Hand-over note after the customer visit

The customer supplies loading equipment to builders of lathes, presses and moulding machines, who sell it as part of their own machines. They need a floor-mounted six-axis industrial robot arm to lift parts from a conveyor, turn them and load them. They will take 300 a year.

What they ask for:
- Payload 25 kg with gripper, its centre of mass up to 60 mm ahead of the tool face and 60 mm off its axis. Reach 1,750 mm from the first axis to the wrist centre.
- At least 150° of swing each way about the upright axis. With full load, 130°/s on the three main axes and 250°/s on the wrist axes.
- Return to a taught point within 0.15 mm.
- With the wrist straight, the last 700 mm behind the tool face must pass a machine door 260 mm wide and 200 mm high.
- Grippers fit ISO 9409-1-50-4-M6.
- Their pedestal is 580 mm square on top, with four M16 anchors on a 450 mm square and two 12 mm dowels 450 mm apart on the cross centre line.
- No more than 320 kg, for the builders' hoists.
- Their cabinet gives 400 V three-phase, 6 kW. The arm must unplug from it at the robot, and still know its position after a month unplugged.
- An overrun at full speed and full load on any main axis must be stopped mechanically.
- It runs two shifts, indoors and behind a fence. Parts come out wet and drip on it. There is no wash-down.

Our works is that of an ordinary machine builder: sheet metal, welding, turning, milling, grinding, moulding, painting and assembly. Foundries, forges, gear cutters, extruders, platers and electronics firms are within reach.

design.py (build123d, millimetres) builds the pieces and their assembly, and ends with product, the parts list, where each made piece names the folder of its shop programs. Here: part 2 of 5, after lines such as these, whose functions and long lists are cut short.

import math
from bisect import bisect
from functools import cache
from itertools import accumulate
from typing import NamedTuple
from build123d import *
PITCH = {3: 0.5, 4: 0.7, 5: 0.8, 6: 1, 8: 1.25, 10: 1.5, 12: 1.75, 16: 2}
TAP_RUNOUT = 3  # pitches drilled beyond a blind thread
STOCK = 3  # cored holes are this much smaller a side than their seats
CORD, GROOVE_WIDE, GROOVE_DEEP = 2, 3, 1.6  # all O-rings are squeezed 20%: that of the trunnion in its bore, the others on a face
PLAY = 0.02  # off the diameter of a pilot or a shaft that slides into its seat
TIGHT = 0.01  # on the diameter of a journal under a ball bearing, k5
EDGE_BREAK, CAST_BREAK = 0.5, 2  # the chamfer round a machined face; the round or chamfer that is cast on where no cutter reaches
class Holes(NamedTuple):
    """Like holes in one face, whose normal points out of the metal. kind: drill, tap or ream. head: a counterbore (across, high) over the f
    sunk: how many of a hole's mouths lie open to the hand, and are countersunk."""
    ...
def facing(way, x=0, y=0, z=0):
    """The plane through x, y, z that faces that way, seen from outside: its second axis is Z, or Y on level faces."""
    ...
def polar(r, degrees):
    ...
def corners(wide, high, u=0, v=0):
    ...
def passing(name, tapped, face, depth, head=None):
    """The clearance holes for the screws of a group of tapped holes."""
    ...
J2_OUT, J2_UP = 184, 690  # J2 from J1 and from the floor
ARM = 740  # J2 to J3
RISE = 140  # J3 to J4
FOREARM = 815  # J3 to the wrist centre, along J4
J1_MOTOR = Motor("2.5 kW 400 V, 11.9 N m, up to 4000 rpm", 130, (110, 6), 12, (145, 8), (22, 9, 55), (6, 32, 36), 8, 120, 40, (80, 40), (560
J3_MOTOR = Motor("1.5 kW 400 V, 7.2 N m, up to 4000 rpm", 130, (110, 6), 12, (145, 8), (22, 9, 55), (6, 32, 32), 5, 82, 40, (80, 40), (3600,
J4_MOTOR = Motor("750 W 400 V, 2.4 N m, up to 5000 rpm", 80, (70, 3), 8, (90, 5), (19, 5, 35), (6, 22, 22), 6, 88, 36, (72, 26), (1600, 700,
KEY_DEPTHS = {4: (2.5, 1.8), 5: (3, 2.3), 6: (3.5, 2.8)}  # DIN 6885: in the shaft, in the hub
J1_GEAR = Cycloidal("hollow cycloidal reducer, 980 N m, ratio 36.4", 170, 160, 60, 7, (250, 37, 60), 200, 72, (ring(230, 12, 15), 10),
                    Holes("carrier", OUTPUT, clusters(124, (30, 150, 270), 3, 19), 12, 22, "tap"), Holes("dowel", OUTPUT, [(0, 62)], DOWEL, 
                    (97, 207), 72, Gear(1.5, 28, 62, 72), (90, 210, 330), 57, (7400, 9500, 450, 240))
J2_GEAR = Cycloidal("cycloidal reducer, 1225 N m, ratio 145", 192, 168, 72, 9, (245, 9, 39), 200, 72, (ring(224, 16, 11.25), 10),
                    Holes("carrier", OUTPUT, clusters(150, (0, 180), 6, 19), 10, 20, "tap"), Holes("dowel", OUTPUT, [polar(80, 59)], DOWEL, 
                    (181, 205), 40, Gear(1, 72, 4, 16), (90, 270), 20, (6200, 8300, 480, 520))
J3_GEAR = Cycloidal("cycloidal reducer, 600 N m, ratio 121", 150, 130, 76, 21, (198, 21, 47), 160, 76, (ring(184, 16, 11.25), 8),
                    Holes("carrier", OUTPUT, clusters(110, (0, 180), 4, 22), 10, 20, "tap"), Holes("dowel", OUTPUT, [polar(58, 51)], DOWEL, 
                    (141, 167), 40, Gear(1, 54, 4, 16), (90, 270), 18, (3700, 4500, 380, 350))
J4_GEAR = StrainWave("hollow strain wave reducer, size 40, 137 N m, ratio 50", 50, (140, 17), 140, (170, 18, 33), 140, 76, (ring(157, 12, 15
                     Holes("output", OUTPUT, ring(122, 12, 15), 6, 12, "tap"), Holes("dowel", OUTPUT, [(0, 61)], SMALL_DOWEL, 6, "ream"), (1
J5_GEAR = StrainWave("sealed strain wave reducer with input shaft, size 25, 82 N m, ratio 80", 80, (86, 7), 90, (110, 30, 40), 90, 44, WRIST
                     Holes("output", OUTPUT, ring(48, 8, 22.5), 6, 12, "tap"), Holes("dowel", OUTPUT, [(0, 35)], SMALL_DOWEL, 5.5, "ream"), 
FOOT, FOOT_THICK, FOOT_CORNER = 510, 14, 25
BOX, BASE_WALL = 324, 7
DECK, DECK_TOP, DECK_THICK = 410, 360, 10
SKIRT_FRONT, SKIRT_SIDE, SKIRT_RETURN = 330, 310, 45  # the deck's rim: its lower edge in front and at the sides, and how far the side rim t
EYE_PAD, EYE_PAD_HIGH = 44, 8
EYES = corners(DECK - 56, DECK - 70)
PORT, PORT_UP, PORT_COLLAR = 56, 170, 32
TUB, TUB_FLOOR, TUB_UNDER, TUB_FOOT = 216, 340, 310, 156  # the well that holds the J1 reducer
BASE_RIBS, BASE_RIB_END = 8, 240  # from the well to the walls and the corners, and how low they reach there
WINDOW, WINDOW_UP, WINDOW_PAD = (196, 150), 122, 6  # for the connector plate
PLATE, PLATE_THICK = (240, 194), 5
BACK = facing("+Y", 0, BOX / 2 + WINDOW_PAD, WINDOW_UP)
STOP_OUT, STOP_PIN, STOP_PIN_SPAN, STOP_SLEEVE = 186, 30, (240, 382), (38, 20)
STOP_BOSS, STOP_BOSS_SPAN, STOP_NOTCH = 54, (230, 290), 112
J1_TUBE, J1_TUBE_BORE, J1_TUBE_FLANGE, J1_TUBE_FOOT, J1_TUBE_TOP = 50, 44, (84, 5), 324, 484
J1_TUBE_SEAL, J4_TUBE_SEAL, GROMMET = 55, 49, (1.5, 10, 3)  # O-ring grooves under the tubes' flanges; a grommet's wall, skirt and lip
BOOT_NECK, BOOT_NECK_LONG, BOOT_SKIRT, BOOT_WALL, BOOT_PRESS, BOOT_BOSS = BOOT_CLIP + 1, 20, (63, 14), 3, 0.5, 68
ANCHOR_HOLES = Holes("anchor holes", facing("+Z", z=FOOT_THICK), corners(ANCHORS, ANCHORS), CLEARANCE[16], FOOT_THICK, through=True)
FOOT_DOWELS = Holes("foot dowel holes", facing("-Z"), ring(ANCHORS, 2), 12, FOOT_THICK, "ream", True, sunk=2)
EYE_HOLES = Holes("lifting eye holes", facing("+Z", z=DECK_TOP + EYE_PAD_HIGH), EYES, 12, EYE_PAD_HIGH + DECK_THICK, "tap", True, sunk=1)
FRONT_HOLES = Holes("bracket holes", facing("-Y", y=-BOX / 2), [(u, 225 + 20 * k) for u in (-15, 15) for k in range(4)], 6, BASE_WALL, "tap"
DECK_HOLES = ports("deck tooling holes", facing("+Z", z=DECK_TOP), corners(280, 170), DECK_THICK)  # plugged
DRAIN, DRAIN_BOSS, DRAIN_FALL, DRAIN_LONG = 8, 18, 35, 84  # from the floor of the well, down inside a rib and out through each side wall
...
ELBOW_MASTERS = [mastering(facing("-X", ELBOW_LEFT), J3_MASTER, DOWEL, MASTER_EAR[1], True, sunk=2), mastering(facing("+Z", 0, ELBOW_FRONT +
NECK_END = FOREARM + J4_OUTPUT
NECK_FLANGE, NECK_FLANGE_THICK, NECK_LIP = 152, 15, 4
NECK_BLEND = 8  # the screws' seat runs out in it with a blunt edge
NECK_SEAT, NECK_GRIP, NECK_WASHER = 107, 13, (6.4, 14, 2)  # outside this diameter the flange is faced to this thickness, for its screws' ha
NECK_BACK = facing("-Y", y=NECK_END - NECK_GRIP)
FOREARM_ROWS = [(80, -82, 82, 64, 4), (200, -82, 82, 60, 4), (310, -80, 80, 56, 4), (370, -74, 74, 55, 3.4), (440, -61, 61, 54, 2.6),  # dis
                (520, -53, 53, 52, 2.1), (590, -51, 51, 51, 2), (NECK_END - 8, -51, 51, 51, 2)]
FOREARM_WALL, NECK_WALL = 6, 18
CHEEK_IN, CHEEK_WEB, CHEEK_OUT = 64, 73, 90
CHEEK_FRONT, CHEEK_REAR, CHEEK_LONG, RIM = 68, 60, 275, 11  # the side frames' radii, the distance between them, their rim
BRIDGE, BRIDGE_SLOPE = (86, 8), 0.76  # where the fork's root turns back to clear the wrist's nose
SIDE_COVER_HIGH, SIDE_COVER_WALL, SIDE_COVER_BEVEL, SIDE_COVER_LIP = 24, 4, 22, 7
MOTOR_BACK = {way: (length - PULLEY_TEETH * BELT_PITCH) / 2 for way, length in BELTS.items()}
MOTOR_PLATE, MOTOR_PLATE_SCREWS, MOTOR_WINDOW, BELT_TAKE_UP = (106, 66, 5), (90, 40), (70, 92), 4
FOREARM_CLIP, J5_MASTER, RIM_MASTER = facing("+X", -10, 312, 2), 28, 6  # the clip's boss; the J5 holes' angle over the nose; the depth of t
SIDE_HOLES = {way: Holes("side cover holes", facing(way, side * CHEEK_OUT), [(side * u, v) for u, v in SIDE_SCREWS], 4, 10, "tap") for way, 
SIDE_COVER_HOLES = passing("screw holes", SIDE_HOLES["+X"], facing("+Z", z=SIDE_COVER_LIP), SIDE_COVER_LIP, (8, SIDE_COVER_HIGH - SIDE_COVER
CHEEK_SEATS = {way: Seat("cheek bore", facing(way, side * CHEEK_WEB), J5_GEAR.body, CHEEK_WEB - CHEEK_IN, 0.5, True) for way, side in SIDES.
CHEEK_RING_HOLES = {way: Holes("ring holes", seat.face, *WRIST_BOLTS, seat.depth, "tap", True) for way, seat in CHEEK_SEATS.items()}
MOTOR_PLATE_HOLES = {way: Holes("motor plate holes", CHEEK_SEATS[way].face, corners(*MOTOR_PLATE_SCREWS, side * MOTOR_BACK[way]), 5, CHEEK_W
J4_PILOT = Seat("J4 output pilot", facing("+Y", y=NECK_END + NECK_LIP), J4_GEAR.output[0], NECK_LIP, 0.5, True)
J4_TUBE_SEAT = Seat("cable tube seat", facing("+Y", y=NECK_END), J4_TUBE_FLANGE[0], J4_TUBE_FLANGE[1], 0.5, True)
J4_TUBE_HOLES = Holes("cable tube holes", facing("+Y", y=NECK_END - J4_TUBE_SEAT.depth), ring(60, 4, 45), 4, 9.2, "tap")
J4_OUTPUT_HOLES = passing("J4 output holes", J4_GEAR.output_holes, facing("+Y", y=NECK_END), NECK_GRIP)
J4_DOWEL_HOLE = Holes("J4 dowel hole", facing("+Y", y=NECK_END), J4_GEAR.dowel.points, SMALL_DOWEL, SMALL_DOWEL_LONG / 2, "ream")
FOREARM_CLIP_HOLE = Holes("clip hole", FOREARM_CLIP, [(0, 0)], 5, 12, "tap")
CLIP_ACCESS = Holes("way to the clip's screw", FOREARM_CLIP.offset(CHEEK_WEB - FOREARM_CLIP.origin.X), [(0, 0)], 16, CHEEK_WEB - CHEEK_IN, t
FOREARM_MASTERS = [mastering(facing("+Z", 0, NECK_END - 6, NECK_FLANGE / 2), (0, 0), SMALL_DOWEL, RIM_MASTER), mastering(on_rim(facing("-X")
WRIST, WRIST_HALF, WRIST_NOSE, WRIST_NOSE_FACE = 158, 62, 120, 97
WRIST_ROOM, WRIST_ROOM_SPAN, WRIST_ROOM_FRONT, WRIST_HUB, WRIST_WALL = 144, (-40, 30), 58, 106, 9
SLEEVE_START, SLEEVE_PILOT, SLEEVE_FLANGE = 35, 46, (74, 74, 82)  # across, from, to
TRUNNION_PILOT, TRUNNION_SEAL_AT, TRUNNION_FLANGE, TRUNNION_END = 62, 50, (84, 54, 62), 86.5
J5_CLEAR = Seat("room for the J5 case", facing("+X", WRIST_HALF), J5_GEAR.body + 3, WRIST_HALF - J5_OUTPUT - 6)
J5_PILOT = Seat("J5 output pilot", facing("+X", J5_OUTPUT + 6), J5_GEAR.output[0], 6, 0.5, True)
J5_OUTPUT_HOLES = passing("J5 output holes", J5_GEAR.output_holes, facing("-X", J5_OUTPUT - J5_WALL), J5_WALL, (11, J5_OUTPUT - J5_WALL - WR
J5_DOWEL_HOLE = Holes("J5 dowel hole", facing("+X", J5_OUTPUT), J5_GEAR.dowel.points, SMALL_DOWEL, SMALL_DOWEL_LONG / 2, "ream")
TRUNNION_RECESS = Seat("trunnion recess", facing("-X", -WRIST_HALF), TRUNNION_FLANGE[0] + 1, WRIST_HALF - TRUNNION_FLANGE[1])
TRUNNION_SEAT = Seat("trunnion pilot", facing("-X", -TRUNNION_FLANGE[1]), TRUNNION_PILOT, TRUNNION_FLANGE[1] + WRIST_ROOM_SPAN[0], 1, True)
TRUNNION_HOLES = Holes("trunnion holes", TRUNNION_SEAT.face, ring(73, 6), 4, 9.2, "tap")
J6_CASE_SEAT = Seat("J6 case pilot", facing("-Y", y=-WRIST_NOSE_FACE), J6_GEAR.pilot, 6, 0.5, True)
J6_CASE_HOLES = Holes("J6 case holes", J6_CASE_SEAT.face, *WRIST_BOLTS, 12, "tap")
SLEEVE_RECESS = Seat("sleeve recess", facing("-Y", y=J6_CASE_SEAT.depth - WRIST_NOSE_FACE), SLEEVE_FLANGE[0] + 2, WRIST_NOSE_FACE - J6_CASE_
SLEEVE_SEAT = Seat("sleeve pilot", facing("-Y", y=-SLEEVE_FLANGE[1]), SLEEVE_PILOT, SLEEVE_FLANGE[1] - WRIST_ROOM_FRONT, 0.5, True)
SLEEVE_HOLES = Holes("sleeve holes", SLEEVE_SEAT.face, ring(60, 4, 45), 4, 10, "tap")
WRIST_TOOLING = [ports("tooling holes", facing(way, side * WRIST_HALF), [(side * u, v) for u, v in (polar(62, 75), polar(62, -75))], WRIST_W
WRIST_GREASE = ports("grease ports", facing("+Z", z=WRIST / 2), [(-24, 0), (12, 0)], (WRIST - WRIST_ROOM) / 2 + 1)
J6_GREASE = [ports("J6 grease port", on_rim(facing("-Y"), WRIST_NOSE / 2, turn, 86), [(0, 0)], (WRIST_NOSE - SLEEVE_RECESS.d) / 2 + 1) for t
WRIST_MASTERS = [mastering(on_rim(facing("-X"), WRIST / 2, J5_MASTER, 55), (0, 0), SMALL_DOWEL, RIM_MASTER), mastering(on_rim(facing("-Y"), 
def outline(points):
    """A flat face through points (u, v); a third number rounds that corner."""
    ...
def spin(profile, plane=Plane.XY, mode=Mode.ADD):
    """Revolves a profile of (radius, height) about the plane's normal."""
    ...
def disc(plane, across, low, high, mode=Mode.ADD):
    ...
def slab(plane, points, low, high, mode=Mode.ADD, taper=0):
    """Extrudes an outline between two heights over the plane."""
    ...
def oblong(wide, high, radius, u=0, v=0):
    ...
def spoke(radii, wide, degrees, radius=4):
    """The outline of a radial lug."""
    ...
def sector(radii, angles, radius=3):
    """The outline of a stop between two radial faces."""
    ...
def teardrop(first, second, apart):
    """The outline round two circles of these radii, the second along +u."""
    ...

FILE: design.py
def drill(*groups):
    for holes in groups:
        r = holes.d / 2
        profile = [(0, holes.head[1]), (holes.head[0] / 2, holes.head[1]), (holes.head[0] / 2, 0)] if holes.head else [(0, 0)]
        profile += [(r + EDGE_BREAK, 0), (r, -EDGE_BREAK)] if holes.sunk else [(r, 0)]
        profile += [(r, EDGE_BREAK - holes.depth), (r + EDGE_BREAK, -holes.depth)] if holes.sunk == 2 else [(r, -holes.depth)]
        if holes.through:
            profile += [(0, -holes.depth)]
        elif holes.kind != "tap":
            profile += [(0, -holes.depth - holes.point * holes.d)]
        else:
            core, more = holes.d - PITCH[holes.d], TAP_RUNOUT * PITCH[holes.d]
            profile += [(core / 2, -holes.depth), (core / 2, -holes.depth - more), (0, -holes.depth - more - holes.point * core)]
        hole = Solid.revolve(Plane.XZ * outline(profile), 360, Axis.Z)
        add([hole.moved(holes.face.location * Pos(*point)) for point in holes.points], mode=Mode.SUBTRACT)


def bore(*seats):
    for seat in seats:
        r = seat.d / 2
        spin([(0, 0), *[(r + seat.lead, 0)] * bool(seat.lead), (r, -seat.lead), (r, -seat.depth), (0, -seat.depth)], seat.face, Mode.SUBTRACT)


def rims(shape, plane, inner=False):
    """The outlines of a shape's faces in that plane; with inner, those of their openings."""
    faces = [face for face in shape.faces().filter_by(plane) if abs(plane.to_local_coords(face.center()).Z) < 0.01 and face.normal_at().dot(plane.z_dir) > 0]
    return [wire for face in faces for wire in (face.inner_wires() if inner else [face.outer_wire()])]


def break_edges(shape, *planes, inner=False):
    chamfer([edge for plane in planes for wire in rims(shape, plane, inner) for edge in wire.edges()], EDGE_BREAK)


def groove(face, across):
    spin(corners(GROOVE_WIDE, GROOVE_DEEP, across / 2, -GROOVE_DEEP / 2), face, Mode.SUBTRACT)


def keyway(shaft, key):
    """The seat of a parallel key (wide, long, its middle) on the +X side of a shaft along Z."""
    wide, long, middle = key
    slab(facing("+X", z=middle), oblong(wide, long, wide / 2), shaft / 2 - KEY_DEPTHS[wide][0], shaft / 2, Mode.SUBTRACT)


def hub_keyway(shaft, wide, low, high):
    top = shaft / 2 + KEY_DEPTHS[wide][1]
    slab(Plane.XY, corners(top, wide + PLAY, top / 2), low, high, Mode.SUBTRACT)


def flank(module, teeth, backlash, radii):
    """Half a tooth's angle, in degrees, at each radius."""
    pitch, involute = module * teeth / 2, lambda a: math.tan(a) - a
    base = pitch * math.cos(math.radians(20))
    half = (math.pi * module / 2 - backlash) / (2 * pitch) + involute(math.radians(20))
    return [math.degrees(half - involute(math.acos(min(base / r, 1)))) for r in radii]


def cut_teeth(gear):
    """Cuts the gaps between a gear's teeth into its blank."""
    root, step = gear.pitch - 1.25 * gear.module, 180 / gear.teeth
    radii = [root + 0.3 * gear.module, gear.pitch - 0.4 * gear.module, gear.pitch + 0.35 * gear.module, gear.tip + 0.05]
    halves = flank(gear.module, gear.teeth, gear.backlash, radii)
    low, high = ([Vector(*polar(r, step + side * (step - half)), gear.low) for r, half in zip(radii, halves)] for side in (-1, 1))
    beyond = Vector(*polar(gear.tip + gear.module, step), gear.low)
    gap = Face(Wire([Edge.make_spline(low), Edge.make_line(low[-1], beyond), Edge.make_line(beyond, high[-1]), Edge.make_spline(high[::-1]),
                     Edge.make_three_point_arc(high[0], (*polar(root, step), gear.low), low[0])]))
    cutter = Solid.extrude(gap, (0, 0, gear.high - gear.low))
    add([cutter.rotate(Axis.Z, 2 * step * k) for k in range(gear.teeth)], mode=Mode.SUBTRACT)


def section(along, low, high, half, fullness):
    """A rounded outline across X, low to high wide and 2 x half deep; fullness 2 is an ellipse. Both halves lean in from the parting by the draft."""
    middle, wide, lean, edges = (low + high) / 2, (high - low) / 2, half * math.tan(math.radians(2)), []
    turns = [k * math.pi / 400 for k in range(401)]
    rise = [abs(math.sin(t)) ** (2 / fullness) if 0 < k < 400 else 0 for k, t in enumerate(turns)]
    for side in (1, -1):
        fine = [Vector(along, middle + (wide - lean * r) * math.copysign(abs(math.cos(t)) ** (2 / fullness), math.cos(t)), side * half * r) for t, r in zip(turns, rise)]
        run = [0, *accumulate((b - a).length for a, b in zip(fine, fine[1:]))]
        spots = [(bisect(run, s := run[-1] * k / 12) - 1, s) for k in range(1, 12)]
        points = [fine[0], *(fine[i] + (fine[i + 1] - fine[i]) * ((s - run[i]) / (run[i + 1] - run[i])) for i, s in spots), fine[-1]]
        ways = [Vector(0, -lean, way * side * half).normalized() * (run[-1] / 12) for way in (1, -1)]
        edges.append(Edge.make_spline(points, ways, parameters=list(range(13)), scale=False))
    return Wire(edges)


def row_at(rows, along):
    """The row at any place, on curves through the given rows that never overshoot them, and its slopes."""
    rates = [[(v - u) / (b[0] - a[0]) for u, v in zip(a, b)] for a, b in zip(rows, rows[1:])]
    slopes = [rates[0], *([2 * p * q / (p + q) if p * q > 0 else 0 for p, q in zip(a, b)] for a, b in zip(rates, rates[1:])), rates[-1]]
    k = min(max(bisect([row[0] for row in rows], along) - 1, 0), len(rows) - 2)
    step = rows[k + 1][0] - rows[k][0]
    t = (along - rows[k][0]) / step
    pairs = list(zip(rows[k], rows[k + 1], slopes[k], slopes[k + 1]))
    return ([(1 + 2 * t) * (1 - t) ** 2 * a + t * (1 - t) ** 2 * step * p + t * t * (3 - 2 * t) * b + t * t * (t - 1) * step * q for a, b, p, q in pairs],
            [p + (q - p) * t for _, _, p, q in pairs])


def lofted(rows, plane, wall=0, span=None):
    """A smooth link along the plane's X through its rows; with wall, the room inside it."""
    first, last = span or (rows[0][0], rows[-1][0])
    count, sections = round((last - first) / 28), []
    for k in range(count + 1):
        (along, low, high, half, fullness), slope = row_at(rows, first + (last - first) * k / count)
        sections.append(plane * section(along, low + wall * math.hypot(1, slope[1]), high - wall * math.hypot(1, slope[2]), half - wall, fullness))
    return Solid.make_loft(sections)


def turned(profile):
    with BuildPart() as piece:
        spin(profile)
    return piece.part


# ================================================================ castings: each is its outside, less its cored room, less what is machined
def stop_boss():
    """From above: it spreads toward the wall."""
    wall, r = BOX / 2 - 2, STOP_BOSS / 2
    return [(-r - 26, wall), (r + 26, wall), (r - 8, STOP_OUT + r, r - 4), (8 - r, STOP_OUT + r, r - 4)]


@cache
def base_outside():
    with BuildPart() as base:
        slab(Plane.XY, oblong(FOOT, FOOT, FOOT_CORNER), 0, FOOT_THICK)
        fillet(base.edges().group_by(Axis.Z)[-1], 2)
        chamfer(base.edges().group_by(Axis.Z)[0], CAST_BREAK)
        with BuildPart() as deck:
            slab(Plane.XY, oblong(DECK, DECK, 12), SKIRT_SIDE, DECK_TOP)
            fillet(deck.edges().group_by(Axis.Z)[-1], 5)
            slab(Plane.XY, oblong(DECK - 2 * BASE_WALL, DECK - 2 * BASE_WALL, 5), SKIRT_SIDE, DECK_TOP - DECK_THICK, Mode.SUBTRACT)
            slab(facing("-Y"), oblong(DECK - 2 * SKIRT_RETURN, 60, 5, 0, SKIRT_FRONT - 30), -DECK, DECK, Mode.SUBTRACT)
        slab(Plane.XY, oblong(BOX, BOX, 8), FOOT_THICK, DECK_TOP - DECK_THICK)
        fillet([e for e in base.edges() if round(e.center().Z, 1) in (FOOT_THICK, DECK_TOP - DECK_THICK) and max(abs(e.center().X), abs(e.center().Y)) < BOX / 2 + 1], 3)
        for side in (-1, 1):  # ribs under the deck's sides
            rib = [(side * (BOX / 2 - 2), SKIRT_SIDE - 45), (side * (DECK / 2 - 4), SKIRT_SIDE + 2), (side * (DECK / 2 - 4), DECK_TOP - 5), (side * (BOX / 2 - 2), DECK_TOP - 5)]
            for y in (-100, 100):
                slab(facing("-Y", y=y), rib, -BASE_WALL / 2, BASE_WALL / 2)
        for x, y in EYES:
            slab(facing("+Z", x, y, DECK_TOP), oblong(EYE_PAD, EYE_PAD, 5), -2, EYE_PAD_HIGH, taper=3)
        slab(Plane.XY, oblong(STOP_NOTCH, DECK, 6, 0, (BOX + DECK) / 2 + 3), SKIRT_SIDE, DECK_TOP, Mode.SUBTRACT)
        slab(Plane.XY, stop_boss(), *STOP_BOSS_SPAN)
        slab(BACK, oblong(*PLATE, 10), -WINDOW_PAD - 1, 0)
    return base.part


def earth_ear():
    u, v = BASE_EARTH_HOLE.points[0]
    return oblong(EARTH_EAR + 8, EARTH_EAR + 8, EARTH_EAR / 2, u - 4, v - 4)


@cache
def base_room():
    inside = BOX - 2 * BASE_WALL
    with BuildPart() as room:
        slab(Plane.XY, oblong(inside, inside, 4), -10, DECK_TOP - DECK_THICK)
        fillet(room.edges().group_by(Axis.Z)[-1], 3)
        spin([(0, TUB_UNDER), (TUB_FOOT / 2, TUB_UNDER, 4), (TUB / 2 + 8, TUB_FLOOR - 8, 10), (TUB / 2 + 8, DECK_TOP), (0, DECK_TOP)], mode=Mode.SUBTRACT)
        for turn in range(0, 360, 360 // BASE_RIBS):
            wall = BOX / 2 / max(map(abs, polar(1, turn)))
            rib = [(TUB_FOOT / 2 - 4, TUB_UNDER + 2), (TUB_FOOT / 2, TUB_UNDER - 8, 8), (wall, BASE_RIB_END), (wall, DECK_TOP), (TUB_FOOT / 2 - 4, DECK_TOP)]
            slab(Plane.XZ.rotated((0, 0, turn)), rib, -BASE_WALL / 2, BASE_WALL / 2, Mode.SUBTRACT)
        for drain in WELL_DRAINS:
            disc(drain.face, DRAIN_BOSS, -DRAIN_LONG, 0, Mode.SUBTRACT)
        port = facing("-Y", 0, -BOX / 2, PORT_UP)
        spin([(0, 0), (PORT / 2 + BASE_WALL, 0), (PORT / 2 + BASE_WALL, -PORT_COLLAR, 3), (0, -PORT_COLLAR)], port, Mode.SUBTRACT)
        disc(port, PORT, -PORT_COLLAR - 1, 10)
        slab(BACK, oblong(*WINDOW, 14), -30, 10)
        slab(BACK, earth_ear(), -EARTH_SUNK - BASE_EARTH_HOLE.depth, 2 - EARTH_SUNK, Mode.SUBTRACT)
        spin([(0, TUB_UNDER - 10), (J1_TUBE_BORE / 2 + 2, TUB_UNDER - 10), (J1_TUBE_BORE / 2 + 2, TUB_FLOOR), (TUB / 2, TUB_FLOOR, 5), (TUB / 2, DECK_TOP + 10), (0, DECK_TOP + 10)])
    return room.part


def make_base():
    with BuildPart() as base:
        add(base_outside())
        add(base_room(), mode=Mode.SUBTRACT)
        break_edges(base.part, BACK)
        break_edges(base.part, FOOT_DOWELS.face, BACK, inner=True)
        bore(J1_PILOT, J1_TUBE_SEAT)
        drill(ANCHOR_HOLES, FOOT_DOWELS, EYE_HOLES, FRONT_HOLES, DECK_HOLES, *WELL_DRAINS, PLATE_HOLES, STOP_HOLE, BASE_EARTH_HOLE, BASE_MASTER, J1_TUBE_HOLES, J1_OUTLET, J1_CARRIER_HOLES, J1_DOWEL_HOLE)
    return base.part


J2_LEFT = facing("-X", 0, -J2_OUT, J2_UP)  # its first axis points forward
J2_RIGHT = facing("+X", 0, -J2_OUT, J2_UP)
J2_MASTER_BOSS = J2_LEFT.shift_origin(J2_LEFT.from_local_coords(J2_MASTER))


def cheek_outline(inset=0):
    """The turret's cheek from the side: from the floor up to the drum."""
    top = [(-J2_OUT + u, J2_UP + v) for u, v in (polar(DRUM / 2 - 4 - inset, a) for a in (38, 205))]
    rounded = [8] * bool(inset)
    return [(FLOOR_FRONT + 3 + inset, FLOOR_TOP - 4 + inset, *rounded), (FLOOR_BACK - 3 - 1.8 * inset, FLOOR_TOP - 4 + inset, *rounded), *top]


def beside_cheek(wall=0):
    """From the front: all that lies on the inner side of the cheek's sloping wall."""
    slant = wall * math.hypot(1, (GUSSET_FOOT - DRUM_END) / (GUSSET_TOP - FLOOR_TOP))
    foot = FLOOR_TOP - 4 - 3 * wall
    return [(GUSSET_FOOT - slant + 2 * wall, foot, 30), (DRUM_END - 3 - wall, GUSSET_TOP - wall / 3, 40 + wall), (DRUM_END - 3 - wall, 2 * J2_UP), (0, 2 * J2_UP), (0, foot)]


def hose_pad(inset=0):
    return spoke((HOSE_PLATE_HOLES[0] - 14 + inset, HOSE_PLATE_HOLES[1] + 14 - inset), 28 - 2 * inset, 180 - TURRET_HOSE_TURN, 12 - inset)


def lid_pad(inset=0):
    return oblong(LID_PAD_SIZE[0] - 2 * inset, LID_PAD_SIZE[1] - 2 * inset, 6, *LID_PAD_MIDDLE)


@cache
def turret_outside():
    with BuildPart() as turret:
        with BuildPart() as cheek:
            slab(facing("+X"), cheek_outline(), FLOOR_LEFT + 1, GUSSET_FOOT + 20)
            slab(facing("-Y"), beside_cheek(), -400, 400, Mode.SUBTRACT)
            front = cheek.faces().sort_by(Axis.Y)[0]
            fillet([e for e in front.edges() if e.bounding_box().size.Z > 1], CHEEK_ROUND)
            with BuildPart(mode=Mode.SUBTRACT) as pocket:
                slab(facing("+X"), cheek_outline(TURRET_WALL + 2), FLOOR_LEFT, WEB[0])
                fillet(pocket.edges().group_by(Axis.X)[-1], 4)
        with BuildPart() as floor:
            plan = [(FLOOR_LEFT, FLOOR_FRONT, 6), (FLOOR_RIGHT, FLOOR_FRONT, FLOOR_CORNER), (FLOOR_RIGHT, FLOOR_BACK, FLOOR_CORNER), (FLOOR_LEFT, FLOOR_BACK, 6)]
            slab(Plane.XY, plan, UNDER, FLOOR_TOP, taper=1)  # its rim is level with the reducer's face, so that a jaw bears on both
            fillet(floor.edges().group_by(Axis.Z)[-1], 3)
            fillet(floor.edges().group_by(Axis.Z)[0], CAST_BREAK)
        spin([(0, UNDER + 4), (HOUSING / 2 + 4, UNDER + 4), (HOUSING / 2 + 4, FLOOR_TOP - 1), (HOUSING / 2 + 1, FLOOR_TOP + 2, 4), (HOUSING / 2, HOUSING_TOP, 7), (0, HOUSING_TOP)])
        with BuildPart():  # the blend at the housing's foot, as far as the floor reaches
            foot, toe = FLOOR_TOP - 0.5, HOUSING / 2 + HOUSING_BLEND + 2
            spin([(HOUSING / 2 - 4, foot - 1), (toe, foot - 1), (toe, foot), (HOUSING / 2 + 0.8, foot, HOUSING_BLEND), (HOUSING / 2, foot + HOUSING_BLEND + 2), (HOUSING / 2 - 4, foot + HOUSING_BLEND + 2)])
            slab(Plane.XY, [(FLOOR_LEFT, FLOOR_FRONT), (FLOOR_RIGHT - 2, FLOOR_FRONT), (FLOOR_RIGHT - 2, FLOOR_BACK - 2), (FLOOR_LEFT, FLOOR_BACK - 2)], foot - 1, HOUSING_TOP, Mode.INTERSECT, 5)
        slab(Plane.XY, oblong(MOTOR_PAD + 4, MOTOR_PAD + 4, 18, 0, J1_MOTOR_OUT + 2), UNDER + 3, J1_MOTOR_FACE, taper=1.2)
        disc(Plane.XY, J1_GEAR.flange[0] + 2, UNDER, UNDER + 6)
        slab(Plane.XY, oblong(*LUG, 6, 0, FLOOR_FRONT + LUG[1] / 2 + 1), LUG_UNDER, UNDER + 6)
        slab(Plane.XY, oblong(*TOOTH, 3, 0, -STOP_OUT + 2), TOOTH_UNDER, LUG_UNDER)
        fillet([e for e in turret.edges().filter_by_position(Axis.Z, LUG_UNDER, LUG_UNDER) if abs(e.center().X) <= TOOTH[0] / 2 and abs(e.center().Y + STOP_OUT - 2) < TOOTH[1] / 2 + 1], 2)
        slab(LID_PAD, lid_pad(), HOUSING_TOP - J1_MOTOR_FACE - 1, 0)
        disc(BOOT_SEAT, BOOT_BOSS, HOUSING_TOP - J1_MOTOR_FACE - 1, 0)
        spin([(0, J2_FACE), (J2_GEAR.flange[0] / 2, J2_FACE), (J2_GEAR.flange[0] / 2, FLOOR_LEFT), (DRUM / 2, FLOOR_LEFT, 3), (DRUM / 2, DRUM_END, 14), (DRUM_STEP / 2, DRUM_END, STEP_BLEND),
              (DRUM_STEP / 2, J2_MOTOR_FACE - J2_MOTOR_PAD[1], 6), (0, J2_MOTOR_FACE - J2_MOTOR_PAD[1])], J2_RIGHT)
        seat, high = J2_MOTOR_PAD[0] / 2, J2_MOTOR_PAD[1]  # its rim is cast on a slope, so that facing leaves a blunt edge
        spin([(0, -high), (seat + high, -high), (seat, 0), (0, 0)], J2_MOTOR_SEAT.face)
        pad = [(DRUM / 2 - 50, PAD_SPAN[0] - 62), (PAD_OUT, PAD_SPAN[0], 10), (PAD_OUT, PAD_SPAN[1], 5), (DRUM / 2 - 30, PAD_SPAN[1])]
        slab(J2_LEFT, pad, -FLOOR_LEFT - PAD_WIDE, -FLOOR_LEFT)
        top = [(DRUM / 2 - 30, -TOP_PAD / 2 - 22), (PAD_OUT, -TOP_PAD / 2, 5), (PAD_OUT, TOP_PAD / 2, 5), (DRUM / 2 - 30, TOP_PAD / 2 + 22)]
        slab(J2_LEFT, [(v - 8, u, *r) for u, v, *r in top], -FLOOR_LEFT - PAD_WIDE, -FLOOR_LEFT)
        inner, outer = J2_STOP_RADII
        for (face, back), root in zip(J2_STOPS, (PAD_WIDE + 10, 4)):  # each spreads at its back; the upper stop is rooted on the drum's rim, the front one stands on the pad
            heel = back + math.copysign(J2_STOP_FLARE, back - face)
            stop = [(*polar(r, turn), 3) for r, turn in ((inner, face), (outer, face), (outer, back), (inner, heel))] + [polar(inner, (face + heel) / 2)]
            slab(J2_LEFT, stop, -FLOOR_LEFT - root, -J2_STOP_END)
        slab(TURRET_HOSE_PLANE, hose_pad(), J2_FACE - WEB[0] - 2, 0)
        disc(J2_MASTER_BOSS, MASTER_BOSS, -WEB[1], -FLOOR_LEFT)
    return turret.part


@cache
def turret_room():
    ceiling, rib = HOUSING_TOP - 10, J1_GEAR.flange[0] / 2 + 1
    with BuildPart() as room:
        # under the floor and round the gear room
        slab(Plane.XY, [(FLOOR_LEFT + TURRET_WALL, FLOOR_FRONT + TURRET_WALL, 6), (FLOOR_RIGHT - TURRET_WALL, FLOOR_FRONT + TURRET_WALL, 9),
                        (FLOOR_RIGHT - TURRET_WALL, FLOOR_BACK - TURRET_WALL, 9), (FLOOR_LEFT + TURRET_WALL, FLOOR_BACK - TURRET_WALL, 6)], UNDER - 20, FLOOR_TOP - TURRET_WALL)
        disc(Plane.XY, HOUSING - 2 * TURRET_WALL, UNDER - 20, ceiling)
        slab(Plane.XY, oblong(MOTOR_PAD - 14, MOTOR_PAD - 14, 10, 0, J1_MOTOR_OUT + 2), UNDER - 20, MOTOR_PAD_UNDER)
        spin([(0, UNDER - 20), (rib + 0.5, UNDER - 20), (rib + 0.5, UNDER + 24, 3), (GEAR_ROOM / 2 + TURRET_WALL, UNDER + 26, 6), (GEAR_ROOM / 2 + TURRET_WALL, ceiling), (0, ceiling)], mode=Mode.SUBTRACT)
        slab(Plane.XY, oblong(MOTOR_PAD + 8, MOTOR_PAD + 8, 18, 0, J1_MOTOR_OUT + 2), MOTOR_PAD_UNDER, ceiling, Mode.SUBTRACT)
        disc(facing("+Z", y=J1_MOTOR_OUT), 54 + 2 * TURRET_WALL, UNDER + 10, ceiling, Mode.SUBTRACT)
        slab(Plane.XY, oblong(LUG[0] + 4, LUG[1] + 4, 6, 0, FLOOR_FRONT + LUG[1] / 2 + 1), UNDER - 20, ceiling, Mode.SUBTRACT)
        for turn in TURRET_RIBS:
            slab(Plane.XZ.rotated((0, 0, turn)), corners(200, HOUSING_TOP - UNDER - 4, GEAR_ROOM / 2 + 100, (HOUSING_TOP + UNDER + 4) / 2), -TURRET_RIB / 2, TURRET_RIB / 2, Mode.SUBTRACT)
        disc(facing("+Z", *J1_MASTER), MASTER_BOSS, UNDER + 4, FLOOR_TOP, Mode.SUBTRACT)
        with BuildPart():  # the cheek's hollow
            with BuildSketch(facing("+X", WEB[1])) as hollow:
                add(outline([(u, v - 5 * (k < 2), *r) for k, (u, v, *r) in enumerate(cheek_outline(TURRET_WALL + 1))]))
                with Locations((-J2_OUT, J2_UP)):
                    Circle(DRUM / 2, mode=Mode.SUBTRACT)
                fillet(hollow.vertices().filter_by_position(Axis.Y, GUSSET_TOP, 2 * J2_UP), 6)
            extrude(amount=GUSSET_FOOT - WEB[1])
            slab(facing("-Y"), beside_cheek(TURRET_WALL), -400, 400, Mode.SUBTRACT)
            spin([(0, UNDER), (HOUSING / 2, UNDER), (HOUSING / 2, HOUSING_TOP, 7), (0, HOUSING_TOP)], mode=Mode.SUBTRACT)
            disc(facing("+X", 0, *CHEEK_TIE), 24, J2_FACE, 0, Mode.SUBTRACT)
            slab(TURRET_HOSE_PLANE, hose_pad(), -26, 0, Mode.SUBTRACT)
            disc(J2_MASTER_BOSS, MASTER_BOSS, -WEB[1] - 9, -WEB[0], Mode.SUBTRACT)
            for x, y, across in CHEEK_CORES:
                disc(facing("+Z", x, y), across, FLOOR_TOP - TURRET_WALL - 1, FLOOR_TOP + 1)
        with BuildPart():  # the gear room
            spin([(0, UNDER - 20), (J1_GEAR.pilot / 2 - STOCK, UNDER - 20), (J1_GEAR.pilot / 2 - STOCK, UNDER + 10), (GEAR_ROOM / 2, UNDER + 10), (GEAR_ROOM / 2, ceiling, 6), (48, ceiling, 6),
                  (48, BOSS_UNDER), (J1_TUBE / 2 + 3, BOSS_UNDER), (J1_TUBE / 2 + 3, HOUSING_TOP + 20), (0, HOUSING_TOP + 20)])
            slab(Plane.XY, oblong(2 * GEAR_ROOM, 100, 8, 0, 86), BOSS_UNDER + 4, ceiling + 1, Mode.SUBTRACT)
            slab(LID_PAD, lid_pad(), LID_PAD_UNDER - J1_MOTOR_FACE, 0, Mode.SUBTRACT)
            spin([(0, 405), (WASHER_POCKET / 2, 405, 2), (WASHER_POCKET / 2, 419), (27, 419, 3), (27, J1_MOTOR_FACE + 20), (0, J1_MOTOR_FACE + 20)], facing("+Z", y=J1_MOTOR_OUT))
        seat_end, pilot, pilot_end = J2_FACE + J2_CASE_SEAT.depth, J2_MOTOR_SEAT.d / 2, J2_MOTOR_FACE - J2_MOTOR_SEAT.depth
        spin([(0, J2_FACE - 20), (J2_GEAR.pilot / 2 - STOCK, J2_FACE - 20), (J2_GEAR.pilot / 2 - STOCK, seat_end), (DRUM / 2 - TURRET_WALL, seat_end, 5), (DRUM / 2 - TURRET_WALL, DRUM_END - TURRET_WALL, 8),
              (DRUM_STEP / 2 - 12, DRUM_END - TURRET_WALL, 6), (DRUM_STEP / 2 - 12, J2_MOTOR_FACE - J2_MOTOR_WALL, 5), (pilot + STOCK, J2_MOTOR_FACE - J2_MOTOR_WALL),
              (pilot + STOCK, pilot_end), (pilot - STOCK, pilot_end), (pilot - STOCK, J2_MOTOR_FACE + 20), (0, J2_MOTOR_FACE + 20)], J2_RIGHT)
        slab(J2_LEFT, spoke((DRUM_STEP / 2 - 28, DRUM_STEP / 2 - 13), J2_GREASE_POCKET[0], J2_GREASE_TURN), J2_MOTOR_WALL - J2_MOTOR_FACE - J2_GREASE_POCKET[1], 6 + J2_MOTOR_WALL - J2_MOTOR_FACE)
        for boss in (J2_MASTER_BOSS.origin, HOSE_PAD_MIDDLE):  # the rib to the hose pad passes the tie
            u, v, _ = J2_LEFT.to_local_coords(boss)
            slab(J2_LEFT, spoke((FEED_RIB_START, math.hypot(u, v)), FEED_RIB_WIDE, math.degrees(math.atan2(v, u)), 8), -WEB[0] - FEED_RIB_THICK, -WEB[0], Mode.SUBTRACT)
    return room.part

def make_turret():
    with BuildPart() as turret:
        add(turret_outside())
        break_edges(turret.part, J1_MOTOR_SEAT.face)
        add(turret_room(), mode=Mode.SUBTRACT)
        bore(J1_CASE_SEAT, CENTRE_SEAT, J1_SEAL_SEAT, J1_MOTOR_SEAT, J2_CASE_SEAT, J2_MOTOR_SEAT)
        drill(J1_CASE_HOLES, J1_MOTOR_HOLES, J2_CASE_HOLES, J2_MOTOR_HOLES, FLOOR_HOLES, PAD_HOLES, TOP_PAD_HOLES, J1_GREASE, J2_GREASE, TURRET_HOSE_HOLES,
              LID_BRACKET_HOLES, TURRET_EARTH_HOLE, *TURRET_MASTERS)
    return turret.part


UP_THE_ARM = Plane((0, 0, 0), (0, 0, 1), (0, 1, 0))
ARM_RIGHT, ARM_LEFT, ARM_TOP_RIGHT, ARM_TOP_LEFT = facing("+X"), facing("-X"), facing("+X", z=ARM), facing("-X", z=ARM)
CLAMP_PADS = [(LOW_CLAMP, LOW_FLOOR), (TOP_CLAMP, TOP_FLOOR)]


def clamp_pad(more=0):
    return oblong(CLAMP[0] + 2 * more, CLAMP[1] + 2 * more, 6 + max(more, -2))


@cache
def arm_outside():
    with BuildPart() as arm:
        add(lofted(ARM_ROWS, UP_THE_ARM))
        for plane, across, (outer, inner) in ((ARM_RIGHT, LOW_HUB, LOW_HUB_SPAN), (ARM_TOP_RIGHT, TOP_HUB, TOP_HUB_SPAN)):
            spin([(0, outer), (across / 2, outer, 10), (across / 2, inner, 3), (0, inner)], plane)
            fillet(arm.edges(Select.NEW), 8)
        hub_pad = [(-HUB_PAD / 2 - 8, LOW_HUB / 2 - 12), (HUB_PAD / 2 + 8, LOW_HUB / 2 - 12), (HUB_PAD / 2, HUB_PAD_TOP, 4), (-HUB_PAD / 2, HUB_PAD_TOP, 4)]
        slab(ARM_RIGHT, hub_pad, *HUB_PAD_SPAN)
        lug = J2_BUFFERS.wedge()
        root = [tuple(Vector(LOW_HUB / 2 - 20, side * ARM_LUG_ROOT / 2).rotate(Axis.Z, J2_BUFFERS.turn))[:2] for side in (-1, 1)]
        slab(ARM_LEFT, [root[0], lug[1], lug[2], root[1]], -ARM_LUG_SPAN[1], -ARM_LUG_SPAN[0])
        slab(ARM_LEFT, lug, -ARM_LUG_SPAN[2], -ARM_LUG_SPAN[1])
        for face, back in J3_STOPS:
            flare = math.copysign(12, back - face)
            slab(ARM_TOP_LEFT, [polar(TOP_HUB / 2 - 14, face - flare), polar(TOP_HUB / 2 - 14, back + flare), (*polar(J3_STOP_RADII[1], back), 3), (*polar(J3_STOP_RADII[1], face), 3)],
                 -TOP_HUB_SPAN[1] + 4, -J3_STOP_SPAN[0])
            slab(ARM_TOP_LEFT, sector(J3_STOP_RADII, (face, back)), -J3_STOP_SPAN[1], -TOP_HUB_SPAN[1] + 5)
        for pad, floor in CLAMP_PADS:
            slab(pad, clamp_pad(), pad.origin.X - floor, 0)
        for seat, across in ((J2_PILOT, LOW_RELIEF), (J3_PILOT, TOP_RELIEF)):
            disc(seat.face, across, -seat.depth - RELIEF_DEEP, 0, Mode.SUBTRACT)
    return arm.part


@cache
def arm_room():
    """The hollow, with the pockets for the hub screws and the hose's windows at its ends."""
    outside = ARM_ROWS[5][1] - 20
    with BuildPart() as room:
        add(lofted(ARM_ROWS, UP_THE_ARM, ARM_WALL, ARM_ROOM))
        with BuildPart():  # the pockets
            spin([(0, LOW_FLOOR), (LOW_POCKET / 2, LOW_FLOOR, 6), (LOW_POCKET / 2, outside), (0, outside)], ARM_RIGHT)
            slab(ARM_RIGHT, oblong(*LOW_WINDOW), outside, LOW_CLAMP.origin.X - 2)
            spin([(0, TOP_FLOOR), (TOP_POCKET / 2, TOP_FLOOR, 3), (TOP_POCKET / 2, outside), (0, outside)], ARM_TOP_RIGHT)
            slab(ARM_RIGHT, oblong(*TOP_WINDOW), outside, TOP_CLAMP.origin.X)
            slab(TOP_CLAMP, clamp_pad(5), 0, TOP_CLAMP.origin.X - outside)
            for pad, floor in CLAMP_PADS:
                slab(pad, clamp_pad(), pad.origin.X - floor, 0, Mode.SUBTRACT)
    return room.part


def make_lower_arm():
    with BuildPart() as arm:
        add(arm_outside())
        add(arm_room(), mode=Mode.SUBTRACT)
        bore(J2_PILOT, J3_PILOT)
        drill(J2_CARRIER_HOLES, J3_CARRIER_HOLES, J2_DOWEL_HOLE, J3_DOWEL_HOLE, LOW_GREASE, TOP_GREASE, LOW_CLAMP_HOLES, TOP_CLAMP_HOLES, *HUB_RIM_HOLES, *J2_BUFFERS.holes(), *ARM_MASTERS)
    return arm.part


def elbow_outline(inset=0, chin=False):
    """The elbow housing along J4, as x and z: a barrel, a slanted roof and a flat side; with chin, its front down to the J3 drum."""
    r, left, belly = BARREL / 2 - inset, ELBOW_LEFT + inset, ELBOW_BELLY + inset
    reach = Vector(ELBOW_LEFT, ELBOW_SHOULDER - RISE)
    touch = math.degrees(math.atan2(reach.Y, reach.X) - math.acos(BARREL / 2 / reach.length))
    roof = Vector(*polar(r, touch)) + Vector(0, RISE)
    shoulder = (left, roof.Y + (left - roof.X) * math.tan(math.radians(touch - 90)))
    with BuildSketch() as sketch:
        with BuildLine():
            if chin:
                start = (0, RISE - r)
                Polyline(roof, shoulder, (left, 0), (left + 34, 0))
                TangentArc((-70, RISE - r), (left + 34, 0), tangent=(-1, 0))
                Line((-70, RISE - r), start)
            else:
                start = (math.sqrt(r * r - (RISE - belly) ** 2), belly)
                Polyline(roof, shoulder, (left, belly), start)
            ThreePointArc(start, (r, RISE), roof)
        make_face()
        fillet([v for v in sketch.vertices() if v.Y > belly - 1 and (v.X < left + 1 or v.Y < belly + 1)], max(14 - inset, 4))
    face = sketch.face()
    return face if face.normal_at().Z > 0 else -face


ELBOW_AHEAD = facing("-Y")  # its axes are x and z; heights over it are -y
COVER_BOSSES = [(-u, v) for u, v in COVER_HOLES.points]


@cache
def elbow_outside():
    with BuildPart() as elbow:
        with BuildPart() as body:
            slab(ELBOW_AHEAD, elbow_outline(chin=True), MOTOR_PAD / 2, -ELBOW_FRONT)
            fillet([e for e in body.edges().group_by(Axis.Y)[0] if e.center().Z > 1], 4)
            slab(ELBOW_AHEAD, elbow_outline(), -ELBOW_BACK, MOTOR_PAD / 2)
        spin([(0, J3_FACE), (J3_GEAR.flange[0] / 2, J3_FACE), (J3_GEAR.flange[0] / 2, ELBOW_LEFT), (ELBOW_DRUM / 2, ELBOW_LEFT), (ELBOW_DRUM / 2, ELBOW_DRUM_END, 3), (96, ELBOW_DRUM_END, 3),
              (90, -96, 10), (68, J3_MOTOR_FACE - 4), (0, J3_MOTOR_FACE - 4)], facing("+X"))
        with BuildPart() as seat:
            slab(facing("+X"), oblong(MOTOR_PAD - 4, MOTOR_PAD - 4, 16, 0, 2), ELBOW_DRUM_END - 2, J3_MOTOR_FACE)
            fillet(seat.edges().group_by(Axis.X)[-1], CAST_BREAK)
        spin([(0, 0), (NOSE / 2 - 4, 0), (NOSE / 2 - 2, ELBOW_FRONT - NOSE_FACE - 25), (0, ELBOW_FRONT - NOSE_FACE - 25)], J4_CASE_SEAT.face)
        slab(facing("-X"), J3_BUFFERS.wedge(), -ELBOW_LEFT - 6, -BLOCK_END)
        slab(facing("-X"), spoke((ELBOW_DRUM / 2 - 6, J3_BUFFERS.out + MASTER_EAR[0] / 2), MASTER_EAR[0], sum(J3_STOPS[1]) / 2, 8), -ELBOW_LEFT - MASTER_EAR[1], -ELBOW_LEFT)
    return elbow.part


@cache
def elbow_room():
    seat_end = NOSE_FACE + J4_CASE_SEAT.depth
    with BuildPart() as room:
        slab(ELBOW_AHEAD, elbow_outline(ELBOW_WALL), -MOTOR_WALL[0], -seat_end)
        slab(ELBOW_AHEAD, elbow_outline(ELBOW_WALL), -ELBOW_BACK - 20, STOCK - MOTOR_WALL[1])
        for x, z in COVER_BOSSES:
            spin([(0, -24), (10, -24, 4), (10, 20), (0, 20)], facing("+Y", x, ELBOW_BACK, z), Mode.SUBTRACT)
        spin([(0, J3_FACE), (104, J3_FACE), (104, ELBOW_DRUM_END - 1.5, 8), (0, ELBOW_DRUM_END - 1.5)], facing("+X"), Mode.SUBTRACT)
        slab(facing("-X"), spoke((90, 160), 80, J3_BUFFERS.turn, 10), -BLOCK_ROOT, -ELBOW_LEFT, Mode.SUBTRACT)
        spin([(0, 0), (ELBOW_POST / 2 - 1, 0, 1), (ELBOW_POST / 2, MOTOR_WALL[0] - CLIP_POST_END), (0, MOTOR_WALL[0] - CLIP_POST_END)], ELBOW_CLIP_HOLE.face, Mode.SUBTRACT)
        slab(J4_MOTOR_SEAT.face, oblong(J4_MOTOR.size + 4, J4_MOTOR.size + 4, 8), -STOCK - 1, 0, Mode.SUBTRACT)
        disc(J4_SEAL_SEAT.face, J4_SEAL[1] + 14, -STOCK - 1, 0, Mode.SUBTRACT)
        disc(J4_CASE_SEAT.face, J4_GEAR.body - 2 * STOCK, -J4_CASE_SEAT.depth - 1, 20)
        disc(J4_CASE_SEAT.face, J4_GEAR.body + 4, J4_GEAR.flange[2] - J4_GEAR.long - 3, -J4_CASE_SEAT.depth)
        disc(J4_MOTOR_SEAT.face, J4_MOTOR_SEAT.d - 2 * STOCK, MOTOR_WALL[0] - MOTOR_WALL[1] - 1, 10)
        disc(J4_SEAL_SEAT.face, J4_TUBE + 4, MOTOR_WALL[0] - MOTOR_WALL[1] - 1, 10)
        seat_end, pilot = J3_FACE + J3_CASE_SEAT.depth, J3_MOTOR.pilot[0] / 2
        spin([(0, J3_FACE - 20), (J3_GEAR.pilot / 2 - STOCK, J3_FACE - 20), (J3_GEAR.pilot / 2 - STOCK, seat_end), (96, seat_end, 4), (96, ELBOW_DRUM_END - 9, 4),
              (pilot + 12, ELBOW_DRUM_END - 9, 6), (pilot + 12, -84, 10), (pilot + 3, J3_MOTOR_FACE - J3_MOTOR_SEAT.depth),
              (pilot - STOCK, J3_MOTOR_FACE - J3_MOTOR_SEAT.depth), (pilot - STOCK, J3_MOTOR_FACE + 20), (0, J3_MOTOR_FACE + 20)], facing("+X"))
    return room.part


def make_elbow_housing():
    with BuildPart() as elbow:
        add(elbow_outside())
        add(elbow_room(), mode=Mode.SUBTRACT)
        break_edges(elbow.part, J3_CASE_SEAT.face, J4_CASE_SEAT.face, REAR)
        bore(J3_CASE_SEAT, J3_MOTOR_SEAT, J4_CASE_SEAT, J4_MOTOR_SEAT, J4_SEAL_SEAT)
        drill(J3_CASE_HOLES, J3_MOTOR_HOLES, J4_CASE_HOLES, J4_MOTOR_HOLES, COVER_HOLES, ELBOW_FRONT_HOLES, DRUM_HOLES, J3_GREASE, CONE_GREASE, J4_GREASE, ELBOW_CLIP_HOLE, *J3_BUFFERS.holes(), *ELBOW_MASTERS)
    return elbow.part


def cover_outline(inset=0):
    """The elbow's outline seen from behind."""
    face = elbow_outline(inset).mirror(Plane.YZ)
    return face if face.normal_at().Z > 0 else -face


ELBOW_COVER_HOLES = passing("screw holes", COVER_HOLES, facing("+Z", z=COVER_RIM), COVER_RIM)


def cover_flutes(wall=0):
    """A flute for each screw, open to the outside; with wall, the metal round it."""
    low = -1 if wall else COVER_RIM
    return [Solid.make_loft([Pos(u, v, z) * Rot(0, 0, turn) * teardrop(r + wall, r + wall + 12, 30).outer_wire() for z, r in ((low, 6.5), (COVER_DEEP + 1, 10))], ruled=True)
            for (u, v), turn in zip(COVER_HOLES.points, COVER_FLUTES)]


@cache
def elbow_cover_outside():
    with BuildPart() as cover:
        slab(Plane.XY, cover_outline(), 0, COVER_DEEP, taper=3)
        fillet(cover.edges().group_by(Axis.Z)[-1], 9)
        add(cover_flutes(), mode=Mode.SUBTRACT)
    return cover.part


@cache
def elbow_cover_room():
    with BuildPart() as room:
        slab(Plane.XY, cover_outline(COVER_WALL + 1), 0, COVER_DEEP - COVER_BACK, taper=3)
        fillet(room.edges().group_by(Axis.Z)[-1], 4)
        add(cover_flutes(COVER_WALL + 0.5), mode=Mode.SUBTRACT)
        boss = COVER_EARTH_HOLE.face.shift_origin(COVER_EARTH_HOLE.face.from_local_coords(COVER_EARTH_HOLE.points[0]))
        spin([(0, 2), (EARTH_BOSS[0] / 2, 2, 1), (EARTH_BOSS[0] / 2 + 1, -EARTH_BOSS[1]), (0, -EARTH_BOSS[1])], boss, Mode.SUBTRACT)
    return room.part


def make_elbow_cover():
    with BuildPart() as cover:
        add(elbow_cover_outside())
        add(elbow_cover_room(), mode=Mode.SUBTRACT)
        bore(FITTING_SEAT)
        drill(ELBOW_COVER_HOLES, GLANDS, COVER_EARTH_HOLE)
    return cover.part


ALONG_FOREARM = Plane((0, 0, 0), (0, 1, 0), (0, 0, 1))


def cheek_frame(inset=0):
    return teardrop(CHEEK_FRONT - inset, CHEEK_REAR - inset, CHEEK_LONG)


def fork_gap(back=0):
    """From the side: all that lies ahead of the fork's root."""
    (root, flat), high = BRIDGE, 2 * CHEEK_FRONT
    far = root + back + BRIDGE_SLOPE * (high - flat)
    return [(-high, -high), (far, -high), (root + back, -flat, 12), (root + back, flat, 12), (far, high), (-high, high)]


@cache
def forearm_outside():
    with BuildPart() as forearm:
        with BuildPart():  # the side frames
            for side in (-1, 1):
                slab(facing("+X"), cheek_frame(), *sorted((side * (CHEEK_IN - 2), side * CHEEK_OUT)))
        add(lofted(FOREARM_ROWS, ALONG_FOREARM))
        spin([(0, -NECK_FLANGE_THICK), (NECK_FLANGE / 2, -NECK_FLANGE_THICK, 3), (NECK_FLANGE / 2, NECK_LIP), (0, NECK_LIP)], facing("+Y", y=NECK_END))
        slab(facing("+X"), fork_gap(), -CHEEK_IN, CHEEK_IN, Mode.SUBTRACT)
        seams = forearm.edges().filter_by(GeomType.BSPLINE).filter_by_position(Axis.Y, FOREARM_ROWS[1][0], NECK_END)
        fillet([e for e in seams if abs(e.center().X) > CHEEK_IN - 3 and e.length < FOREARM / 4], 3)
        fillet(forearm.edges().filter_by(GeomType.BSPLINE).filter_by_position(Axis.Y, NECK_END - NECK_FLANGE_THICK - 1, NECK_END), NECK_BLEND)
    return forearm.part


@cache
def forearm_room():
    with BuildPart() as room:
        add(lofted(FOREARM_ROWS, ALONG_FOREARM, FOREARM_WALL, (BRIDGE[0], NECK_END - NECK_WALL)))
        slab(facing("+X"), fork_gap(FOREARM_WALL + 1), -CHEEK_OUT, CHEEK_OUT, Mode.SUBTRACT)
        for side in (-1, 1):
            slab(facing("+X"), cheek_frame(1), *sorted((side * CHEEK_IN, side * CHEEK_OUT)), Mode.SUBTRACT)
        disc(facing("+Y", y=NECK_END), J4_TUBE + 2, -NECK_WALL - 1, 20)
        spin([(0, 0), (CLIP_POST / 2 - 1, 0, 2), (CLIP_POST / 2 + 2, -CHEEK_IN), (0, -CHEEK_IN)], FOREARM_CLIP, Mode.SUBTRACT)
        for side in (-1, 1):
            slab(facing("+X"), cheek_frame(RIM + STOCK), *sorted((side * (CHEEK_WEB + STOCK), side * (CHEEK_OUT + 20))))
            disc(facing("+X"), J5_GEAR.body - 2 * STOCK, *sorted((side * (CHEEK_IN - 5), side * CHEEK_OUT)))
            for back in MOTOR_BACK.values():
                slab(facing("+X"), oblong(*MOTOR_WINDOW, 10, back), *sorted((side * (CHEEK_IN - 22), side * CHEEK_OUT)))
    return room.part


def make_forearm():
    with BuildPart() as forearm:
        add(forearm_outside())
        add(forearm_room(), mode=Mode.SUBTRACT)
        for side in (-1, 1):
            slab(facing("+X"), cheek_frame(RIM), *sorted((side * CHEEK_WEB, side * CHEEK_OUT)), Mode.SUBTRACT)
        spin([(NECK_SEAT / 2, -NECK_GRIP), (NECK_FLANGE, -NECK_GRIP), (NECK_FLANGE, -NECK_FLANGE_THICK - STOCK), (NECK_SEAT / 2, -NECK_FLANGE_THICK - STOCK)], facing("+Y", y=NECK_END), Mode.SUBTRACT)
        break_edges(forearm.part, *(holes.face for holes in SIDE_HOLES.values()), J4_PILOT.face, NECK_BACK)
        bore(*CHEEK_SEATS.values(), J4_PILOT, J4_TUBE_SEAT)
        drill(*SIDE_HOLES.values(), *CHEEK_RING_HOLES.values(), *MOTOR_PLATE_HOLES.values(), J4_TUBE_HOLES, J4_OUTPUT_HOLES, J4_DOWEL_HOLE, FOREARM_CLIP_HOLE, CLIP_ACCESS, *FOREARM_MASTERS)
    return forearm.part


@cache
def side_cover_outside():
    with BuildPart() as cover:
        slab(Plane.XY, cheek_frame(), 0, SIDE_COVER_LIP, taper=3)
        extrude(cover.faces().sort_by(Axis.Z)[-1], SIDE_COVER_HIGH - SIDE_COVER_LIP, taper=math.degrees(math.atan2(SIDE_COVER_BEVEL, SIDE_COVER_HIGH - SIDE_COVER_LIP)))
        fillet(cover.edges().group_by(Axis.Z)[-1], 10)
    return cover.part


@cache
def side_cover_room():
    with BuildPart() as room:
        slab(Plane.XY, cheek_frame(RIM), 0, SIDE_COVER_LIP + 2, taper=3)
        extrude(room.faces().sort_by(Axis.Z)[-1], SIDE_COVER_HIGH - SIDE_COVER_WALL - SIDE_COVER_LIP - 2, taper=52)
    return room.part


def make_side_cover():
    with BuildPart() as cover:
        add(side_cover_outside())
        add(side_cover_room(), mode=Mode.SUBTRACT)
        drill(SIDE_COVER_HOLES)
    return cover.part


@cache
def wrist_outside():
    with BuildPart() as wrist:
        spin([(0, -WRIST_HALF), (WRIST / 2, -WRIST_HALF, 4), (WRIST / 2, WRIST_HALF, 4), (0, WRIST_HALF)], facing("+X"))
        spin([(0, 0), (WRIST_NOSE / 2 - 3, 0), (WRIST_NOSE / 2, 60), (WRIST_NOSE / 2, WRIST_NOSE_FACE, 2), (0, WRIST_NOSE_FACE)], facing("-Y"))
        fillet(wrist.edges(Select.NEW), 3)
    return wrist.part


@cache
def wrist_room():
    left, right = WRIST_ROOM_SPAN
    with BuildPart() as room:
        hub, rim, side = WRIST_HUB / 2, WRIST_ROOM / 2, WRIST_HALF - WRIST_WALL
        spin([(0, left), (hub, left, 3), (hub, -side, 3), (rim, -side, 4), (rim, side, 4), (hub, side, 3), (hub, right, 5), (0, right)], facing("+X"))
        slab(facing("-Y"), corners(WRIST, WRIST), WRIST_ROOM_FRONT, WRIST, Mode.SUBTRACT)
        disc(facing("+X"), TRUNNION_PILOT - 2 * STOCK, -WRIST_HALF - 20, left + 1)
        disc(facing("-Y"), SLEEVE_PILOT - 2 * STOCK, WRIST_ROOM_FRONT - 1, WRIST_NOSE_FACE)
        disc(facing("-Y"), SLEEVE_RECESS.d - 2 * STOCK, SLEEVE_FLANGE[1] + STOCK, WRIST_NOSE_FACE + 20)
    return room.part


def make_wrist_housing():
    with BuildPart() as wrist:
        add(wrist_outside())
        add(wrist_room(), mode=Mode.SUBTRACT)
        bore(J5_CLEAR, J5_PILOT, TRUNNION_RECESS, TRUNNION_SEAT, J6_CASE_SEAT, SLEEVE_RECESS, SLEEVE_SEAT)
        drill(J5_OUTPUT_HOLES, J5_DOWEL_HOLE, TRUNNION_HOLES, J6_CASE_HOLES, SLEEVE_HOLES, *WRIST_TOOLING, WRIST_GREASE, *J6_GREASE, *WRIST_MASTERS)
    return wrist.part


# ================================================================ turned pieces: profiles of (radius, height), but for the tool flange
TUBE_PLAY = 0.08  # off the flange of a cable tube, which its lip seal centres


def tube_profile(across, inside, flange, long):
    r, (wide, thick) = (across - PLAY) / 2, flange
    return [(inside / 2 + 1, 0), (wide / 2 - 0.5, 0), ((wide - TUBE_PLAY) / 2, 0.5), ((wide - TUBE_PLAY) / 2, thick), (r, thick), (r, long - 2), (r - 0.7, long),
            (inside / 2 + 1, long), (inside / 2, long - 1), (inside / 2, 1)]


J1_TUBE_PROFILE = tube_profile(J1_TUBE, J1_TUBE_BORE, J1_TUBE_FLANGE, J1_TUBE_TOP - J1_TUBE_FOOT)
J4_TUBE_PROFILE = tube_profile(J4_TUBE, J4_TUBE_BORE, J4_TUBE_FLANGE, J4_TUBE_LONG)
J1_TUBE_PASSING = passing("flange holes", J1_TUBE_HOLES, facing("+Z", z=J1_TUBE_FLANGE[1]), J1_TUBE_FLANGE[1])
J1_TUBE_OUTLET = Holes("grease way", J1_TUBE_PASSING.face, J1_OUTLET.points, 7, J1_TUBE_FLANGE[1], through=True)
J4_TUBE_PASSING = passing("flange holes", J4_TUBE_HOLES, facing("+Z", z=J4_TUBE_FLANGE[1]), J4_TUBE_FLANGE[1])


def make_j1_cable_tube():
    with BuildPart() as tube:
        spin(J1_TUBE_PROFILE)
        groove(facing("-Z"), J1_TUBE_SEAL)
        drill(J1_TUBE_PASSING, J1_TUBE_OUTLET)
    return tube.part


def make_j4_cable_tube():
    with BuildPart() as tube:
        spin(J4_TUBE_PROFILE)
        groove(facing("-Z"), J4_TUBE_SEAL)
        drill(J4_TUBE_PASSING)
    return tube.part


CENTRE_JOURNAL, CENTRE_SPIGOT, CENTRE_TOP = (CENTRE_BEARING[0] + TIGHT) / 2, (CENTRE_NECK - PLAY) / 2, BOSS_UNDER + CENTRE_BEARING[2]

CENTRE_PROFILE = [(CENTRE_BORE / 2, CENTRE_FOOT), (CENTRE_JOURNAL - 0.5, CENTRE_FOOT), (CENTRE_JOURNAL, CENTRE_FOOT + 0.5), (CENTRE_JOURNAL, CENTRE_FOOT + CENTRE_BEARING[2]),
                  (CENTRE_NECK / 2, CENTRE_FOOT + CENTRE_BEARING[2]), (CENTRE_NECK / 2, CENTRE_SMALL.low), (CENTRE_SMALL.tip, CENTRE_SMALL.low), (CENTRE_SMALL.tip, CENTRE_SMALL.high),
                  (CENTRE_FLANGE / 2, CENTRE_SMALL.high), (CENTRE_FLANGE / 2, CENTRE_LARGE.low), (CENTRE_SPIGOT, CENTRE_LARGE.low), (CENTRE_SPIGOT, BOSS_UNDER - 0.5), (CENTRE_SPIGOT - 0.5, BOSS_UNDER),
                  (CENTRE_JOURNAL, BOSS_UNDER), (CENTRE_JOURNAL, CENTRE_TOP - 0.5), (CENTRE_JOURNAL - 0.5, CENTRE_TOP), (CENTRE_BORE / 2, CENTRE_TOP)]
WEB_TOP = CENTRE_LARGE.low + WHEEL_WEB[1]
J1_WHEEL_PROFILE = [(CENTRE_NECK / 2 + 0.5, CENTRE_LARGE.low), (CENTRE_LARGE.tip, CENTRE_LARGE.low), (CENTRE_LARGE.tip, CENTRE_LARGE.high), (WHEEL_WEB[0] / 2, CENTRE_LARGE.high),
                    (WHEEL_WEB[0] / 2 - 3, WEB_TOP), (CENTRE_NECK / 2, WEB_TOP), (CENTRE_NECK / 2, CENTRE_LARGE.low + 0.5)]
J1_WHEEL_HOLES = passing("screw holes", CENTRE_HOLES, facing("+Z", z=WEB_TOP), WHEEL_WEB[1])


def make_j1_centre_gear():
    with BuildPart() as gear:
        spin(CENTRE_PROFILE)
        drill(CENTRE_HOLES)
        cut_teeth(CENTRE_SMALL)
    return gear.part


def make_j1_wheel():
    with BuildPart() as wheel:
        spin(J1_WHEEL_PROFILE)
        drill(J1_WHEEL_HOLES)
        cut_teeth(CENTRE_LARGE)
    return wheel.part


def pinion_profile(motor, gear, hub):
    r, start = motor.shaft[0] / 2, motor.shaft[1]
    return [(r + 0.5, start), (hub / 2, start), (hub / 2, gear.low), (gear.tip, gear.low), (gear.tip, gear.high), (r, gear.high), (r, start + 0.5)]


J1_PINION_PROFILE = pinion_profile(J1_MOTOR, J1_PINION, 35)
J4_PINION_PROFILE = pinion_profile(J4_MOTOR, J4_PINION, 32)


def pinion(motor, gear, profile):
    with BuildPart() as piece:
        spin(profile)
        hub_keyway(motor.shaft[0], motor.key[0], motor.shaft[1], gear.high)
        cut_teeth(gear)
    return piece.part


def make_j1_pinion():
    return pinion(J1_MOTOR, J1_PINION, J1_PINION_PROFILE)


def make_j4_pinion():
    return pinion(J4_MOTOR, J4_PINION, J4_PINION_PROFILE)


def pinion_shank(gear):
    return gear.pitch - 1.5
